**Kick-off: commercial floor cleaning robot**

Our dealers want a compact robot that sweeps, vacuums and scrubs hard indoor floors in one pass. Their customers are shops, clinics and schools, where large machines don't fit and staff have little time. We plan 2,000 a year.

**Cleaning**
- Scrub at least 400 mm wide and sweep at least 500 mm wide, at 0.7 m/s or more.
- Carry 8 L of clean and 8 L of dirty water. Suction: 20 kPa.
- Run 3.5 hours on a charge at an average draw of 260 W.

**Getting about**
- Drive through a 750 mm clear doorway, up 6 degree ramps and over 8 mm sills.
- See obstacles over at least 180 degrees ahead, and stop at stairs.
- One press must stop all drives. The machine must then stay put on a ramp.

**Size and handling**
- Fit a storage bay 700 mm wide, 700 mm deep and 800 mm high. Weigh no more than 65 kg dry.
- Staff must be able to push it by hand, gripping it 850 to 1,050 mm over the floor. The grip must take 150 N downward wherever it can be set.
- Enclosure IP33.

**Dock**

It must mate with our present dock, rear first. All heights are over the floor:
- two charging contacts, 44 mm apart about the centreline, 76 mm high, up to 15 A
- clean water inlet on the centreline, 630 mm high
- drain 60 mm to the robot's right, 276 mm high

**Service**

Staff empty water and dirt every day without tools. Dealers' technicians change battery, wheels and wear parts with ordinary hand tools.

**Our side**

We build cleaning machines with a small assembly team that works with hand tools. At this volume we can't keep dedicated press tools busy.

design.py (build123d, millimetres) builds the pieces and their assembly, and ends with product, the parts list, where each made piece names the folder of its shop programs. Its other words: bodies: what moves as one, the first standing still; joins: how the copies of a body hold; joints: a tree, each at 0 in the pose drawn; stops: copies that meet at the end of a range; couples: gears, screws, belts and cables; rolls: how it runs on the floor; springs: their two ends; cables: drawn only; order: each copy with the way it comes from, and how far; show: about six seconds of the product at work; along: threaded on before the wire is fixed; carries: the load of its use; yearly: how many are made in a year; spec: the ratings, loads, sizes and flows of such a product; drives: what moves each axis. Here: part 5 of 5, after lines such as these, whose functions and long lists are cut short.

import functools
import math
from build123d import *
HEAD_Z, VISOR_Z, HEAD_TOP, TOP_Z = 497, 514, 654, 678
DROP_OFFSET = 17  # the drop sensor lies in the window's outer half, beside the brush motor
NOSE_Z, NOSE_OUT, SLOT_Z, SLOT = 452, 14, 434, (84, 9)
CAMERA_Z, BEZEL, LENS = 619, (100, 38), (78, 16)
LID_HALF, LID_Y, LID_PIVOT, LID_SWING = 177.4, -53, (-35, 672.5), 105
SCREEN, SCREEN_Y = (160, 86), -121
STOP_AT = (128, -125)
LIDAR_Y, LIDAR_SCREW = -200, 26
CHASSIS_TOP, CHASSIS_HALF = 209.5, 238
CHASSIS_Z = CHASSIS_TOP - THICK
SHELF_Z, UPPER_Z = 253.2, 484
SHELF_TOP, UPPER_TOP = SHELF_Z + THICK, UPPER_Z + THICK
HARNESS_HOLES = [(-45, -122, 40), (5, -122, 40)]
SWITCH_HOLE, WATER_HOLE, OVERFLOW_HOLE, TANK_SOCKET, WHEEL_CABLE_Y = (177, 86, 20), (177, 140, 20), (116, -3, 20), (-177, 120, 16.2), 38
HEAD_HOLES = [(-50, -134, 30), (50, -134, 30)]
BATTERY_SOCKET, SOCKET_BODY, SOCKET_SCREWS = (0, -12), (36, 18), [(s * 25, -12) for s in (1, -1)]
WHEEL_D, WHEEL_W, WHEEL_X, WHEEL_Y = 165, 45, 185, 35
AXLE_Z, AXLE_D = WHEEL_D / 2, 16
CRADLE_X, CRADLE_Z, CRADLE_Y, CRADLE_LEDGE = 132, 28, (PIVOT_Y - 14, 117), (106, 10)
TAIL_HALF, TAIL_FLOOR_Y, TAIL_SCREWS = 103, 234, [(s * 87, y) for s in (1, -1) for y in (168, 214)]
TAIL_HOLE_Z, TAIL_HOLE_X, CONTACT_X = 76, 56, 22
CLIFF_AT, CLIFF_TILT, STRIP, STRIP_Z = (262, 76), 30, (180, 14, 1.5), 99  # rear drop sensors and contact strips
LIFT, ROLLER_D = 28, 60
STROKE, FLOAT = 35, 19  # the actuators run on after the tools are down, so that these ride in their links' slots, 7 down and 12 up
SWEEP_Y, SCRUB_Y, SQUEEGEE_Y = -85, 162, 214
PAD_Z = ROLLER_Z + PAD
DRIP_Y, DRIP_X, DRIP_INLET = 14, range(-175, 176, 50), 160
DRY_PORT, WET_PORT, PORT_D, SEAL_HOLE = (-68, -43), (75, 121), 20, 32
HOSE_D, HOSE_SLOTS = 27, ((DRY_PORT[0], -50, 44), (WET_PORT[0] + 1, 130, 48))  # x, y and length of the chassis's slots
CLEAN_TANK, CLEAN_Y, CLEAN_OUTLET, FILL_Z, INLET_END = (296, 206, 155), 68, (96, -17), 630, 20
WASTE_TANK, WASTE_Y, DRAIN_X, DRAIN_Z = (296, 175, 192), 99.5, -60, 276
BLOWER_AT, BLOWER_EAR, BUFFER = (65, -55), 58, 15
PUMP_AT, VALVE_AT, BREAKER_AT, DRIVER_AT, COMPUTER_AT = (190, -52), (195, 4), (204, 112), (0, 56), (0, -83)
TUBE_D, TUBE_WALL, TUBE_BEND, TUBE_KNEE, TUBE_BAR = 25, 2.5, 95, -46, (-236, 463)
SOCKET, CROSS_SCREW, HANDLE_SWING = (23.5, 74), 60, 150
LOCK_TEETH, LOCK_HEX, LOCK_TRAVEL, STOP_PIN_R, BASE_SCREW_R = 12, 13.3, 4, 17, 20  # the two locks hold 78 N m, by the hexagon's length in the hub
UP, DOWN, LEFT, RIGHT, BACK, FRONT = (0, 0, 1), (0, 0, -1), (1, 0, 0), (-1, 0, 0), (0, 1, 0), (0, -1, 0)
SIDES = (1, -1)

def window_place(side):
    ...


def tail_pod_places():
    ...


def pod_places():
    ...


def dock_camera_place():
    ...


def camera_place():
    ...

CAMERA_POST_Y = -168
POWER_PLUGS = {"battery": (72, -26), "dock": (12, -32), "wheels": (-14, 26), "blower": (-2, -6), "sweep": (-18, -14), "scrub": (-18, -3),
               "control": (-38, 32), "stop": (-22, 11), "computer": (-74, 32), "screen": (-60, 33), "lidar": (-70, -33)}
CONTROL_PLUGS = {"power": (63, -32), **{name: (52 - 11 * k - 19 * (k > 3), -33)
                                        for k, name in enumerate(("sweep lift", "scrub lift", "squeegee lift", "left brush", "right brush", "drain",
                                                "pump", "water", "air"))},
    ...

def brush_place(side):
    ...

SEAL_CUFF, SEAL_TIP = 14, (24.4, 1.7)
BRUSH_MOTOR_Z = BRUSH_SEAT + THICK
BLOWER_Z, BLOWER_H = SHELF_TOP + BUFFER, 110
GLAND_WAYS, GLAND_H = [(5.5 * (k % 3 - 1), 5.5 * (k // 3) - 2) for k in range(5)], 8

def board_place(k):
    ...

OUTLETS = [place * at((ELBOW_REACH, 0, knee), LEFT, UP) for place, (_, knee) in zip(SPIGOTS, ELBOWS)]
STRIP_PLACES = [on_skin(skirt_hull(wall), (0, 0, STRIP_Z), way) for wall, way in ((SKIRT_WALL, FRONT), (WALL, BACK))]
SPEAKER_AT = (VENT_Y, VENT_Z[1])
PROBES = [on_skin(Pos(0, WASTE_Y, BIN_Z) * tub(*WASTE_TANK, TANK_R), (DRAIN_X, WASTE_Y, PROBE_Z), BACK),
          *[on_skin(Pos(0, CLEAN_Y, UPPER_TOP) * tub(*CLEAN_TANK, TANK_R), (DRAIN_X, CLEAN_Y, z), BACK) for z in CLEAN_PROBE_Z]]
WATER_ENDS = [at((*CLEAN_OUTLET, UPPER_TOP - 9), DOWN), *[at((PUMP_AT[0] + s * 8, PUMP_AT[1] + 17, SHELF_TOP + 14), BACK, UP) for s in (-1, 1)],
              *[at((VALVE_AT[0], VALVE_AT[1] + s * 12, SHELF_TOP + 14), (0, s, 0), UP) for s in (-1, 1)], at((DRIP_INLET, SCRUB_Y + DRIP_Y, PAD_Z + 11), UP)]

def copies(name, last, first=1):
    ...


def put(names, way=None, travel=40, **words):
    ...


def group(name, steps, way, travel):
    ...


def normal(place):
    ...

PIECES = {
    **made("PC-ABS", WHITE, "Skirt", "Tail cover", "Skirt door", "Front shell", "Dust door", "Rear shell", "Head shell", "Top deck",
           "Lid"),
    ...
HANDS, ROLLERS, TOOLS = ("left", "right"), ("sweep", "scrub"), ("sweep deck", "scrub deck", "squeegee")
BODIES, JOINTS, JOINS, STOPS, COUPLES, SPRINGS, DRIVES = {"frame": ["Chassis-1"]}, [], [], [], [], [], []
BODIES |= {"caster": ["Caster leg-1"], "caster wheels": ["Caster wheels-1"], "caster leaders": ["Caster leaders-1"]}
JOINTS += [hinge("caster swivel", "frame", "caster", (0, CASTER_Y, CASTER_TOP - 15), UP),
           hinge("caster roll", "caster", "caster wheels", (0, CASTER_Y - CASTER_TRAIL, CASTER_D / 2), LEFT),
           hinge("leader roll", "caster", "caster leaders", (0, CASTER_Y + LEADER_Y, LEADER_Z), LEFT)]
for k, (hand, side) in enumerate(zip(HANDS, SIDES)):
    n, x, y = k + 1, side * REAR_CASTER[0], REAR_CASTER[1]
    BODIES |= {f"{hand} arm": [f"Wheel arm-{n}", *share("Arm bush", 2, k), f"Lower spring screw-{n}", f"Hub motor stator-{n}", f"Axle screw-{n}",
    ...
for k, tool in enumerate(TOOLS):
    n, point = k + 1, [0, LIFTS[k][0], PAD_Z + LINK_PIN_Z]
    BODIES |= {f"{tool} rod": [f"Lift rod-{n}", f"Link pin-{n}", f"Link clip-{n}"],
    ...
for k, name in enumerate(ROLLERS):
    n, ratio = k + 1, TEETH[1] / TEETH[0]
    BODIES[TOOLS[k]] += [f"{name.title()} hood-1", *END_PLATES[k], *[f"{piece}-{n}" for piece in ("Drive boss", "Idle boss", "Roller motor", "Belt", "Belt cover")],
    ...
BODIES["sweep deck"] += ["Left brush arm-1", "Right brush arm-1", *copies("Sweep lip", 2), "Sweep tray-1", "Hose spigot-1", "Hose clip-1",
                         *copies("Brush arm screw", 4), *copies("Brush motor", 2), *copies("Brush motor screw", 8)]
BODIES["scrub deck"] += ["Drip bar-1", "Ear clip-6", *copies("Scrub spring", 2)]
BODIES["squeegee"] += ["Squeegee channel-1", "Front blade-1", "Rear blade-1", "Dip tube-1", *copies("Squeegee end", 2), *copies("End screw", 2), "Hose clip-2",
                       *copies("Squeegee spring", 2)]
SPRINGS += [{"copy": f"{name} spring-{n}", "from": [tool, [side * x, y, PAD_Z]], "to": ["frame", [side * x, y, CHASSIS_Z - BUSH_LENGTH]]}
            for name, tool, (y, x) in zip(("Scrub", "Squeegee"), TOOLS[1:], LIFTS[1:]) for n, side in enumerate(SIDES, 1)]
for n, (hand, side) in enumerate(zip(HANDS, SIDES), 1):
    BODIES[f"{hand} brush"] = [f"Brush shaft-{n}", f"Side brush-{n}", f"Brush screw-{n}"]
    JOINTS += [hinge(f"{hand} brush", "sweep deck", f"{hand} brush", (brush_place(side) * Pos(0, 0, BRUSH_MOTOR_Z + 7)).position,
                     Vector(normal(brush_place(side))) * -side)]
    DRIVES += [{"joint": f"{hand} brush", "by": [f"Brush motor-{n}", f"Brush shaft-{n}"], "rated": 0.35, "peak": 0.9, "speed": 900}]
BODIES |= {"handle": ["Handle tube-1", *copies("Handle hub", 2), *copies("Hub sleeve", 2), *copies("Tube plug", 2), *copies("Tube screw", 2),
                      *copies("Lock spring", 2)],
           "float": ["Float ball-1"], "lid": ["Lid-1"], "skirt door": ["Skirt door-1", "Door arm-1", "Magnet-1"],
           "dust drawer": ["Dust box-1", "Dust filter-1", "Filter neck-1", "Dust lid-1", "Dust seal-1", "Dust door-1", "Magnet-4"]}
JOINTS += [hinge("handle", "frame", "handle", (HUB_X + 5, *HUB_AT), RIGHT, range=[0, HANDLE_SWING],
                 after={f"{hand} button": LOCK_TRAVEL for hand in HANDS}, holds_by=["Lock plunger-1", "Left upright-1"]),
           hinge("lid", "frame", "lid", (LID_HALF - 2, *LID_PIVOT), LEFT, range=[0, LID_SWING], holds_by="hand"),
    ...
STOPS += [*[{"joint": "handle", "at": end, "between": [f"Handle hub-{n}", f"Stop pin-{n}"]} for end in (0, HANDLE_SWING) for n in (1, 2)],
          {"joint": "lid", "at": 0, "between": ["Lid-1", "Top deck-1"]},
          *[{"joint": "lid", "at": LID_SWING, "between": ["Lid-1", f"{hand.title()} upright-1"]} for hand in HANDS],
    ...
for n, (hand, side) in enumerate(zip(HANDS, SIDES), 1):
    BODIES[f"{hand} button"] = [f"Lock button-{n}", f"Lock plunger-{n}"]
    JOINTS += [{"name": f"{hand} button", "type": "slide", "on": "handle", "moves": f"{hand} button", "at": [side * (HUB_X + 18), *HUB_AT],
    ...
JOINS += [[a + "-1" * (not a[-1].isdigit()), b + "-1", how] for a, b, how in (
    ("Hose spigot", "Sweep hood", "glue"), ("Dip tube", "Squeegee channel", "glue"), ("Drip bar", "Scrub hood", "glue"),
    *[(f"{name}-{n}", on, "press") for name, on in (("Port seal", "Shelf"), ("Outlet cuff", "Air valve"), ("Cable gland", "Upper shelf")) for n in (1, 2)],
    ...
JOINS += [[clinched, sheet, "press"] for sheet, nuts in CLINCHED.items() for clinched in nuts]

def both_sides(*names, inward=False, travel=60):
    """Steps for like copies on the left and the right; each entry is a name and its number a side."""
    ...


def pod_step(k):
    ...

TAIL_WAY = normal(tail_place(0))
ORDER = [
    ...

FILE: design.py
    *group("clean tank", [put("Clean tank-1"), put("Clean tank top-1", UP), put("Filler cap-1", UP), put("Inlet valve-1", BACK),
                          put(copies("Level probe", 3, 2), BACK)], UP, 220), put(["Ear clip-1", "Overflow clip-1"], DOWN),
    *group("visor", [put("Visor-1"), put("Camera bezel-1", -Vector(normal(camera_place()))), pod_step(5)], FRONT, 240),
    put("Crown-1", UP), put("Lamp strip-1", UP), put("Light ring-1", UP),
    *group("top", [put("Top deck-1"), put("Screen-1", DOWN), put(copies("Screen screw", 4), DOWN), put("Stop button-1", UP, 60),
                   put("Stop button nut-1", DOWN), put(copies("Deck strut", 2), DOWN), put(copies("Boss screw", 2), DOWN), put(copies("Top screw", 4), UP),
                   put("Lid-1", UP), *both_sides(("Lid pin", 1))], UP, 220),
    put(copies("Strut screw", 2), DOWN), *group("front shell", [put("Front shell-1"), *map(pod_step, range(3)), put("Floor camera-1", FRONT)], FRONT, 280),
    put(copies("Shell screw", 4), BACK, 20),
    *group("handle", [put("Handle tube-1"), put(copies("Tube plug", 2), BACK, 60)], FRONT, 320), *both_sides(("Tube screw", 1)),
    *group("waste tank", [put("Waste tank-1"), put("Drain valve-1", BACK), put("Waste filter-1", UP, 80), put("Waste gasket-1", UP),
                          put("Level probe-1", BACK), *group("waste lid", [put("Waste lid-1"), put(["Float cage-1", "Float ball-1"], DOWN)], UP, 80),
                          put("Lid clip-1", BACK), put("Lid clip-2", FRONT)], BACK, 260),
    put("Angle-6", UP, 20), put("Keeper screw-1", UP, 20), put("Tank plug-1", UP, 20),
    *group("dust drawer", [put("Dust box-1"), put("Magnet-4", LEFT), put(["Dust filter-1", "Filter neck-1"], path=[[-14, 0, 0], [0, 0, 70]]),
                           *group("dust lid", [put("Dust lid-1"), put("Dust seal-1", DOWN, 10)], UP, 40), put("Dust door-1", RIGHT)], RIGHT, 280),
    *group("rear shell", [put("Rear shell-1"), put(copies("Magnet", 3, 2), FRONT), put("Left latch plate-1", LEFT), put("Right latch plate-1", RIGHT),
                          *both_sides(("Latch screw", 2)), *both_sides(("Latch nut", 2), inward=True)], BACK, 260), put(copies("Grip screw", 2), BACK, 20),
    put(["Front blade-1", "Rear blade-1"], LEFT, 500), *both_sides(("Squeegee end", 1), ("End screw", 1)),
    *group("tail cover", [put("Tail cover-1"), *[put(f"Magnet-{n}", (-s, 0, 0)) for n, s in enumerate(SIDES, 5)], pod_step(6), pod_step(7),
                          put("Contact strip-2", FRONT)], BACK, 200),
    put(copies("Tail screw", 2), TAIL_WAY),
    *group("skirt door", [put("Skirt door-1"), put(["Door arm-1", "Magnet-1"], LEFT), put("Door bracket-1", UP), put("Door pivot-1", DOWN),
                          put("Door nut-1", UP)], DOWN, 160), put(copies("Door bracket screw", 2), DOWN),
    *group("battery", [put("Battery-1"), put("Battery tray-1", DOWN), put(copies("Battery screw", 4), DOWN)], DOWN, 200), put(copies("Tray screw", 4), DOWN),
    *[put(f"{name}-{n}", -Vector(normal(brush_place(s)))) for n, s in enumerate(SIDES, 1) for name in ("Side brush", "Brush screw")],
]


# ---------------------------------------------------------------- cables and hoses
# Rails
#   Battery, 25.6 V, 36 Ah: 4 mm2 leads through the 40 A main switch to the power board. The dock charges it through a diode and a 15 A fuse.
#   Wheels, 25.6 V, 30 A fuse: through a relay that one closed contact of the stop button holds.
#   Tools, 25.6 V, 25 A fuse: through a relay that the button's other contact holds; a 7 A fuse guards the branch to the control board.
#   Logic, 25.6 V, 5 A fuse, always on: the control board (which makes its own 5 V and 3.3 V) and the lamps; from it 12 V, 5 A for computer and screen, and 5 V, 5 A for the lidar.
# Drives
#   Hub motors, 15 A peak each: wheel driver on the wheels' rail; three phases, brake, Hall sensors and encoder in one cable through each hollow axle.
#   The driver holds the brakes off, 0.4 A each, only while it has both its own rail and its enable, which comes from the tools' rail in its CAN cable.
#   So either contact of the stop button, a blown fuse or a flat battery sets them. It reports its rail by CAN, which shows a welded relay.
#   Pressing the screen's push mode, or the levers on the brakes, frees the wheels for pushing.
#   Roller motors, 8 A peak each, and blower, 10 A: built-in drivers on the tools' rail; a second cable brings speed and tacho from the control board.
#   Lifts, side brushes and drain valve, 2 A at most: an H bridge each on the control board, one cable each. The lifts lock themselves and have their own limit switches.
#   Pump, water valve, air valve and the lamps' three colours: a transistor each on the control board, one cable each. The air valve's duty sets its flap.
# Sensors
#   Ultrasonic pods: three RS-485 chains from the control board, body, head and tail. Drop sensors, level probes and contact strips: an input each on the control board;
#   the two rear drop sensors share theirs, and it runs with the tail's strip in the tail pods' cable.
#   The waste tank's probe and drain valve go through one plug on the shelf, which is pulled before the tank is.
#   Lidar, the three cameras, screen and speaker: one cable each to the computer. CAN joins computer, control board and wheel driver.
# Hoses
#   The two suction hoses are corrugated polyurethane on a stainless spiral, bore 24.5, screwed into the port seals; they leave the tools level,
#   by an elbow, and rise in one bow of three diameters' radius. They and the leads to the tools are long enough for the lifts' whole stroke.
#   The clean tank's overflow runs down to the floor.

def cable(d, *points, finish="black rubber"):
    """A point lies on the frame unless a body's name stands before it; the cable runs smoothly through them."""
    bodies, spots = [p[0] if isinstance(p[0], str) else "frame" for p in points], [Vector(*p[-3:]) for p in points]
    chords = [(b - a).normalized() for a, b in zip(spots, spots[1:])]
    spans = [(b - a).length for a, b in zip(spots, spots[1:])]
    ways = [chords[0], *[(a * far + b * near).normalized() for a, b, near, far in zip(chords, chords[1:], spans, spans[1:])], chords[-1]]
    return {"d": d, "finish": finish, "through": [[body, list(spot), list(way)] for body, spot, way in zip(bodies, spots, ways)]}


def plug(name, board=0):
    """The wires' exit from a plug of the power board (0) or the control board (1)."""
    u, v = (POWER_PLUGS, CONTROL_PLUGS)[board][name]
    return tuple((board_place(board) * Pos(u + 2.5, v, 9)).position)


def descent(name, board, hole, slot):
    """From a plug down through one of twelve places in a hole of the shelf."""
    x, y, z = plug(name, board)
    u, v = HARNESS_HOLES[hole][0] + 7 * (slot % 4) - 10.5, HARNESS_HOLES[hole][1] + 7 * (slot // 4) - 5
    lane = [((2 * x + u) / 3, y + 18, z - 24), (u, v + 17, 318)] * board if z < 400 else [(x, y + 16, z - 22), ((x + u) / 2, v + 22, 385),
            (u, v + 17, 318)]
    return [(x, y, z), *(lane or [((x + u) / 2, v + 5, (z + 268) / 2 + 3)]), (u, v, SHELF_Z + 3)]


def drop(name, board, hole, slot):
    """On through the chassis."""
    points = descent(name, board, hole, slot)
    return [*points, (*points[-1][:2], CHASSIS_Z - 6)]


def gland(hole, slot):
    """Straight up through one of its five ways."""
    (x, y, _), (u, v) = HEAD_HOLES[hole], GLAND_WAYS[slot]
    return [(x + u, y + v, z) for z in (UPPER_Z - 9, UPPER_Z - 3, UPPER_TOP + GLAND_H, UPPER_TOP + GLAND_H + 5)]


def ascent(name, board, hole, slot):
    """From a plug up through a gland of the upper shelf."""
    x, y, z = plug(name, board)
    u, v, _ = (way := gland(hole, slot))[0]
    return [(x, y, z), *[(x, y + 10, z + 25), ((x + u) / 2, y + 10 + slot, 432)] * (z < 400), *[((x + u) / 2, y + 2, 459)] * (z > 400), *way]


def behind(place, depth, up=0.0):
    return tuple((place * Pos(0, up, -depth)).position)


def hose_end(k):
    """Where a water hose lies on its spigot, under the clip."""
    return [behind(WATER_ENDS[k], depth) for depth in (0, -7)]


def suction_hose(tool, outlet, port, *bow):
    """It lies straight on its spigot and in its seal's cuff, and in one wide bow between them."""
    hose = cable(HOSE_D, *[(tool, *behind(outlet, depth)) for depth in (13, 0)], *bow, (*port, SHELF_TOP - SEAL_CUFF - 2), (*port, SHELF_TOP - 2),
                 finish="grey rubber")
    hose["through"][1][2], hose["through"][-2][2] = list(normal(outlet)), list(UP)
    return hose


PODS, TAIL_PODS, COMPUTER_FRONT, SOCKET_END = pod_places(), tail_pod_places(), COMPUTER_AT[1] - 32, (*TANK_SOCKET[:2], SHELF_TOP - 14)
CLIFFS, TANK_PLUG_END = [(s * (TAIL_HALF + 5), CLIFF_AT[0] - 9, CLIFF_AT[1] + 15.6) for s in SIDES], (*TANK_SOCKET[:2], SHELF_TOP + 38)
CABLES = [
    # supply
    cable(7, (*BATTERY_SOCKET, CHASSIS_TOP + 8), (10, -12, 231), (45, -4, 237), (120, 30, 230), (160, 66, 228), (173, 85, 244), (173, 87, 262), (179, 95, 282), (192, 103, 292),
          finish="red rubber"),
    cable(7, plug("battery"), (-62, -123, 278), (-53, -122, 255), (-42, -114, 232), (-6, -102, 220), (110, -96, 240), (152, -20, 226), (170, 62, 221),
          (180.5, 85, 244), (180.5, 86, 262), (181, 108, 278), (192, 120, 290), finish="red rubber"),
    *[cable(3.5, *descent("dock", 0, 0, slot), (k - 44, -118, 238), (k - 78, -90, 232), (k - 86, 0, 222), (k - 82, 130, 224), (k - 58, 178, 222),
            (k - 55, 192, 204), (k - 52, 222, 182), (s * 12 - 30, 256, 152), (s * 20 - 6, 265, 118), (s * CONTACT_X, 264, 88), (s * CONTACT_X, 271, TAIL_HOLE_Z),
            finish=finish)
      for s, k, slot, finish in ((-1, -2, 2, "red rubber"), (1, 2, 3, "black rubber"))],
    cable(5, plug("control"), (28, -108, 356), (0, -98, 362), (-44, -101, 368), (-61, -111, 373), plug("power", 1), finish="red rubber"),
    cable(4, *ascent("stop", 0, 1, 3), (70, -134, 560), (112, -127, 606), (*STOP_AT, TOP_Z - 38), finish="yellow rubber"),
    # wheels
    cable(7, *descent("wheels", 0, 1, 5), (-4, -108, 236), (-18, -70, 228), (-24, -10, 224), (-24, DRIVER_AT[1] - 38, 222), finish="red rubber"),
    cable(3, *descent("wheel CAN", 1, 0, 8), (-54, -102, 240), (-45, -66, 232), (-44, -16, 226), (-46, DRIVER_AT[1] - 38, 222)),
    *[cable(5, (s * 61, 50, 222), (s * 96, 44, 226), (s * 116, WHEEL_CABLE_Y, 214), (s * 117, WHEEL_CABLE_Y, 196), (s * 118, 80, 148), (s * 120, 98, 102),
            (f"{hand} arm", s * 109, WHEEL_Y + 14, AXLE_Z), (f"{hand} arm", s * 118, WHEEL_Y + 1, AXLE_Z), (f"{hand} arm", s * (CRADLE_X - 5), WHEEL_Y, AXLE_Z))
      for hand, s in zip(HANDS, SIDES)],
    # lifts, rollers and side brushes
    cable(3.5, *descent("sweep lift", 1, 0, 11), (-28, -106, 243), (-6, -90, 230), (0, SWEEP_Y, CHASSIS_Z)),
    cable(3.5, *descent("scrub lift", 1, 0, 10), (-32, -100, 246), (-22, -60, 244), (-10, 56, 244), (-2, 130, 240), (0, SCRUB_Y - 3, 222),
          (0, SCRUB_Y, CHASSIS_Z)),
    cable(3.5, *descent("squeegee lift", 1, 0, 7), (-24, -106, 245), (-14, -60, 244), (8, 56, 244), (8, 150, 243), (8, 185, 239), (1, SQUEEGEE_Y - 3, 222),
          (0, SQUEEGEE_Y, CHASSIS_Z)),
    *[cable(d, *descent(name, board, 1, slot), (32, -112 + k, 232), (70, -106 + k, 224), (128, -88 + k, 226), (147, -77 + k, 214), (148, -77 + k, 202),
            (146 + k, -88, 182), (142 + k, -130, 176), (116 + k, -196, 172), (98 + k, -176, 116), ("sweep deck", 115 + k, -128, 131),
            ("sweep deck", 116 + k, SWEEP_Y - 21, 130))
      for d, name, board, slot, k in ((5, "sweep", 0, 3, 0), (3, "sweep", 1, 11, 5))],
    *[cable(d, *descent("scrub", board, 0, slot), (-70, -114 + k, 236), (-108 + k, -98, 238), (-136 + k, 0, 232), (-154 + k, 130, 228),
            (-166 + k, 160, 213), (-166 + k, 166, 200), (-160 + k, 172, 178), (-146 + k, 194, 136), (-146 + k, 238, 142),
            ("scrub deck", -189 + k, 240, 160), ("scrub deck", -192 + k, 226, 128), ("scrub deck", -172 + k, 203, 124), ("scrub deck", -170 + k, SCRUB_Y + 21, 128))
      for d, board, slot, k in ((5, 0, 1, 0), (3, 1, 9, 5))],
    *[cable(3.5, *drop(f"{hand} brush", 1, hole, slot), (s * 62, -146, 164), (s * 96, -152, 138), ("sweep deck", s * 146, -150, 153),
            ("sweep deck", s * 164, -148, 140), ("sweep deck", s * 180, -160, 118),
            ("sweep deck", *behind(brush_place(s) * Pos(0, 65, BRUSH_MOTOR_Z + 13), 0)))
      for hand, s, hole, slot in zip(HANDS, SIDES, (1, 0), (2, 4))],
    # air and water
    cable(6, plug("blower"), (3, -104, 312), (14, -86, 314), (28, -75, 316), finish="red rubber"),
    cable(3, plug("blower", 1), (30, -108, 420), (18, -96, 370), (20, -82, 338), (27, -73, 326)),
    *[cable(3, plug(name, 1), (plug(name, 1)[0] + 14, -114, 386 + k), (86, -104, 388 + k), (112, -90, 386 + k), *end)
      for name, k, end in (("pump", 0, [(168, -66, 356), (*PUMP_AT, SHELF_TOP + 64)]), ("water", 4, [(170, -24, 350), (*VALVE_AT, SHELF_TOP + 44)]),
                           ("air", 8, [(114, -68, 402), (106, -58, 420)]))],
    cable(3, *descent("drain", 1, 0, 0), (-74, -124, 243), (-120, -100, 242), (-160, 0, 238), (-170, 90, 232), (-176, 114, 232), SOCKET_END),
    cable(3, TANK_PLUG_END, (-172, 128, 316), (-156, 160, 324), (-110, 197, 320), (-50, 207, 312), (DRAIN_X + 32, 211, DRAIN_Z + 13)),
    suction_hose("sweep deck", OUTLETS[0], DRY_PORT, ("sweep deck", 28, -155, 124), (-43, -126, 130), (-66, -81, 161), (-68, -58, 194)),
    suction_hose("squeegee", OUTLETS[1], WET_PORT, ("squeegee", -19, 246, 130), (55, 218, 133), (79, 171, 156), (78, 134, 195)),
    cable(14, *[(*OVERFLOW_HOLE[:2], z) for z in (UPPER_TOP - 8, UPPER_TOP - 15, SHELF_Z, CRADLE_Z + 8)], finish="clear"),
    cable(8, *hose_end(0), (104, -20, 450), (136, -20, 380), (160, 12, 314), (174, -2, 278), *hose_end(1)[::-1], finish="clear"),
    cable(8, *hose_end(2), *hose_end(3)[::-1], finish="clear"),
    cable(8, *hose_end(4), (195, 48, 280), (186, 84, 318), (178, 120, 310), (*WATER_HOLE[:2], SHELF_Z), (174, 150, 236), (161, 173, 218),
          (DRIP_INLET, SCRUB_Y + DRIP_Y, 202), (171, 158, 172), (208, 146, 156), (230, 183, 138), ("scrub deck", 194, 208, 157), ("scrub deck", 163, 188, 140),
          *[("scrub deck", *point) for point in hose_end(5)[::-1]], finish="clear"),
    # sensors
    *[cable(3, *drop(f"{hand} drop", 1, hole, slot), (s * 80, -150, 190), (s * 156, -186, 172), behind(window_place(s) * Pos(s * DROP_OFFSET, 0), 24, 36),
            behind(window_place(s) * Pos(s * DROP_OFFSET, 0), 15, 12)) for hand, s, hole, slot in zip(HANDS, SIDES, (1, 0), (6, 5))],
    cable(3, *drop("lidar", 0, 1, 7), (12, -150, 182), (5, -190, 184), (2.5, LIDAR_Y, CHASSIS_TOP)),
    cable(3, (36, COMPUTER_FRONT, 510), (41, -129, 511), *gland(1, 0)[::-1], (30, -116, 440), (2, -102, 380), (-5.5, -104, 318), (-5.5, -113, SHELF_Z),
          (-5.5, -116, 200), (-4, -150, 182), (-3, -190, 184), (-2.5, LIDAR_Y, CHASSIS_TOP)),
    cable(3, plug("body pods", 1), (-52, -128, 460), (-50, -150, 464), (-36, -176, 420), (-6, -200, 324), behind(PODS[0], 13)),
    *[cable(3, behind(PODS[0], 13, -10), behind(PODS[0] * Pos(s * 12, 0), 26, -8), (s * 90, -196, 296), behind(PODS[k], 28), behind(PODS[k], 13))
      for k, s in ((1, 1), (2, -1))],
    cable(3, *ascent("head pods", 1, 0, 2), (-34, -142, 530), (-6, -160, 545), behind(PODS[5], 13)),
    *[cable(3, behind(PODS[5], 13, s * 8), (s * 6, -164, 560), (s * 60, -142, 560), (s * 146, -60, 550), (s * 156, 20, 546), (s * 170, 48, 540),
            behind(PODS[k], 13)) for k, s in ((3, 1), (4, -1))],
    cable(3, *ascent("clean level", 1, 0, 0), (-80, -126, 518), (-146, -56, 520), (-154, 20, 516), (-154, 130, 512), (-142, 166, 508), (-100, 178, 504),
          behind(PROBES[1] * Pos(8, 0), -4)),
    cable(3, *ascent("clean full", 1, 0, 3), (-84, -124, 530), (-146, -56, 560), (-155, 20, 572), (-155, 120, 578), (-144, 166, 600), (-100, 180, 626),
          behind(PROBES[2] * Pos(8, 0), -4)),
    cable(3, *descent("waste level", 1, 0, 6), (-52, -104, 245), (-112, -84, 245), (-150, 0, 243), (-164, 90, 236), (-173, 113, 234), SOCKET_END),
    cable(3, TANK_PLUG_END, (-170, 126, 330), (-150, 164, 386), (-104, 196, 420), behind(PROBES[0] * Pos(8, 0), -4)),
    cable(3, *drop("nose", 1, 1, 4), (-30, -152, 186), (-96, -172, 176), (-112, -228, 156), (-102, -262, 122), behind(STRIP_PLACES[0] * Pos(-84, 0), 1, STRIP[1] / 2)),
    cable(4, plug("tail", 1), (76, -116, 410), (44, -112, 366), (10, -114, 318), (1.5, -113, SHELF_Z + 3), (-8, -100, 238), (-36, -44, 238), (-70, 30, 241), (-76, 130, 234), (-57, 184, 224), (-55, 196, 204), (-60, 226, 176), (-64, 256, 134),
          behind(TAIL_PODS[1], 13)),

    cable(3, behind(TAIL_PODS[1] * Pos(0, 10), 13), (-30, 269, 124), (30, 269, 124), behind(TAIL_PODS[0] * Pos(0, -10), 13)),
    cable(3, behind(TAIL_PODS[0] * Pos(-4, 0), 13), (50, 258, 112), (26, 264, 116), (14, 277, 116), behind(STRIP_PLACES[1] * Pos(-10, 0), 1, STRIP[1] / 2)),
    *[cable(3, behind(pod * Pos(0, s * 10), 13), behind(pod * Pos(3, s * 14), 21), (s * 88, 262, 134), (s * 102, 272, 142), (s * 112, 260, 126), end) for pod, end, s in zip(TAIL_PODS, CLIFFS, SIDES)],
    cable(4, *ascent("lamps", 1, 1, 2), (62, -150, 600), (62, -172, 652), (62, -189, HEAD_TOP + 7)),
    # computer
    cable(4, *ascent("computer", 0, 1, 4), (52, -127, 514), (54, COMPUTER_FRONT, 520)),
    cable(3, *ascent("computer CAN", 1, 0, 4), (-50, -127, 513), (-50, COMPUTER_FRONT, 518)),
    cable(3, *ascent("screen", 0, 1, 1), (52, -138, 580), (50, SCREEN_Y - 10, TOP_Z - 11.5)),
    cable(5, (-66, -88, 516), (-86, -90, 530), (-78, -104, 600), (-50, SCREEN_Y, TOP_Z - 11.5)),
    cable(3.5, (20, COMPUTER_FRONT, 520), (30, -140, 530), (40, -152, 590), (38, CAMERA_POST_Y, CAMERA_Z)),
    cable(3.5, (-30, COMPUTER_FRONT, 508), (-42, -130, 512), *gland(0, 1)[::-1], (-44, -152, 460), (-20, -176, 444), (-10, -192, SLOT_Z)),
    cable(3.5, (-66, -70, 524), (-110, -66, 532), (-154, -10, 534), (-155, 60, 546), (-155, 130, 560), (-144, 166, 568), (-100, 182, 574), behind(dock_camera_place() * Pos(16, 0), 6)),
    cable(2.5, (66, -88, 516), (96, -84, 530), (146, -44, 560), (155, 20, 576), (170, 50, 592), (172, SPEAKER_AT[0], SPEAKER_AT[1] - 12)),
]


def pressing(stroke):
    """The tools stand on the floor while their actuators are out so far."""
    return {f"{tool} {joint}": value for tool in TOOLS for joint, value in (("lift", stroke), ("float", stroke - LIFT))}


product = {
    "name": "Floor cleaning robot",
    "yearly": 2000,
    "pieces": PIECES, "bodies": BODIES, "joins": JOINS, "joints": JOINTS, "stops": STOPS, "couples": COUPLES, "springs": SPRINGS, "drives": DRIVES,
    "cables": CABLES, "order": ORDER,
    "rolls": {"along": FRONT, "wheels": [["left wheel", "Hub motor wheel-1"], ["right wheel", "Hub motor wheel-2"],
                                         ["caster roll", "Caster wheels-1"], ["left rear roll", "Rear caster wheel-1"],
                                         ["right rear roll", "Rear caster wheel-2"]]},
    "carries": [{"on": ["Clean tank-1"], "newtons": 80}, {"on": ["Waste tank-1"], "newtons": 80}],
    "show": [{"move": {f"{tool} lift": LIFT for tool in TOOLS}, "seconds": 1}, {"move": pressing(STROKE), "seconds": 0.3}, {"light": True, "seconds": 0.2},
             {"move": {"roll": 500, "left brush": 1440, "right brush": 1440, "sweep roller": -2880, "scrub roller": -2160}, "seconds": 3,
              "steady": True}, {"move": pressing(LIFT), "seconds": 0.2},
             {"move": {**{f"{tool} lift": 0 for tool in TOOLS}, "left button": LOCK_TRAVEL, "right button": LOCK_TRAVEL}, "seconds": 0.8},
             {"move": {"handle": HANDLE_SWING}, "seconds": 1.2},
             {"move": {"left button": 0, "right button": 0, "lid": LID_SWING, "skirt door": 80}, "seconds": 0.8}],
    # The body is 505 x 571; the side brushes reach beyond it, and sweep a lane of 560
    "spec": {"size": [560, 628, 698], "grams": 55000, "volts": 25.6, "watts": 260, "run_hours": 3.5, "ip": 33,
             "loads": [{"on": "Handle tube-1", "newtons": 150, "way": DOWN, "at": [0, *TUBE_BAR]}],
             # The stretches between hoses and bought units: through the waste tank and the dust box to the blower, out of the clean tank, along the drip bar
             "flows": [{"of": "air", "bar": 0.2, "in": [*WET_PORT, SHELF_Z - 8], "out": [*BLOWER_AT, BLOWER_Z + BLOWER_H - 4]},
                       {"of": "air", "bar": 0.2, "in": [*DRY_PORT, SHELF_Z - 8], "out": [*BLOWER_AT, BLOWER_Z + BLOWER_H - 4]},
                       {"of": "water", "bar": 0.02, "in": [0, CLEAN_Y + CLEAN_TANK[1] / 2, FILL_Z], "out": [*CLEAN_OUTLET, UPPER_TOP - 14]},
                       {"of": "water", "bar": 0.1, "in": [DRIP_INLET, SCRUB_Y + DRIP_Y, PAD_Z + 16], "out": [DRIP_X[0], SCRUB_Y + DRIP_Y, PAD_Z - 8]}]},
}
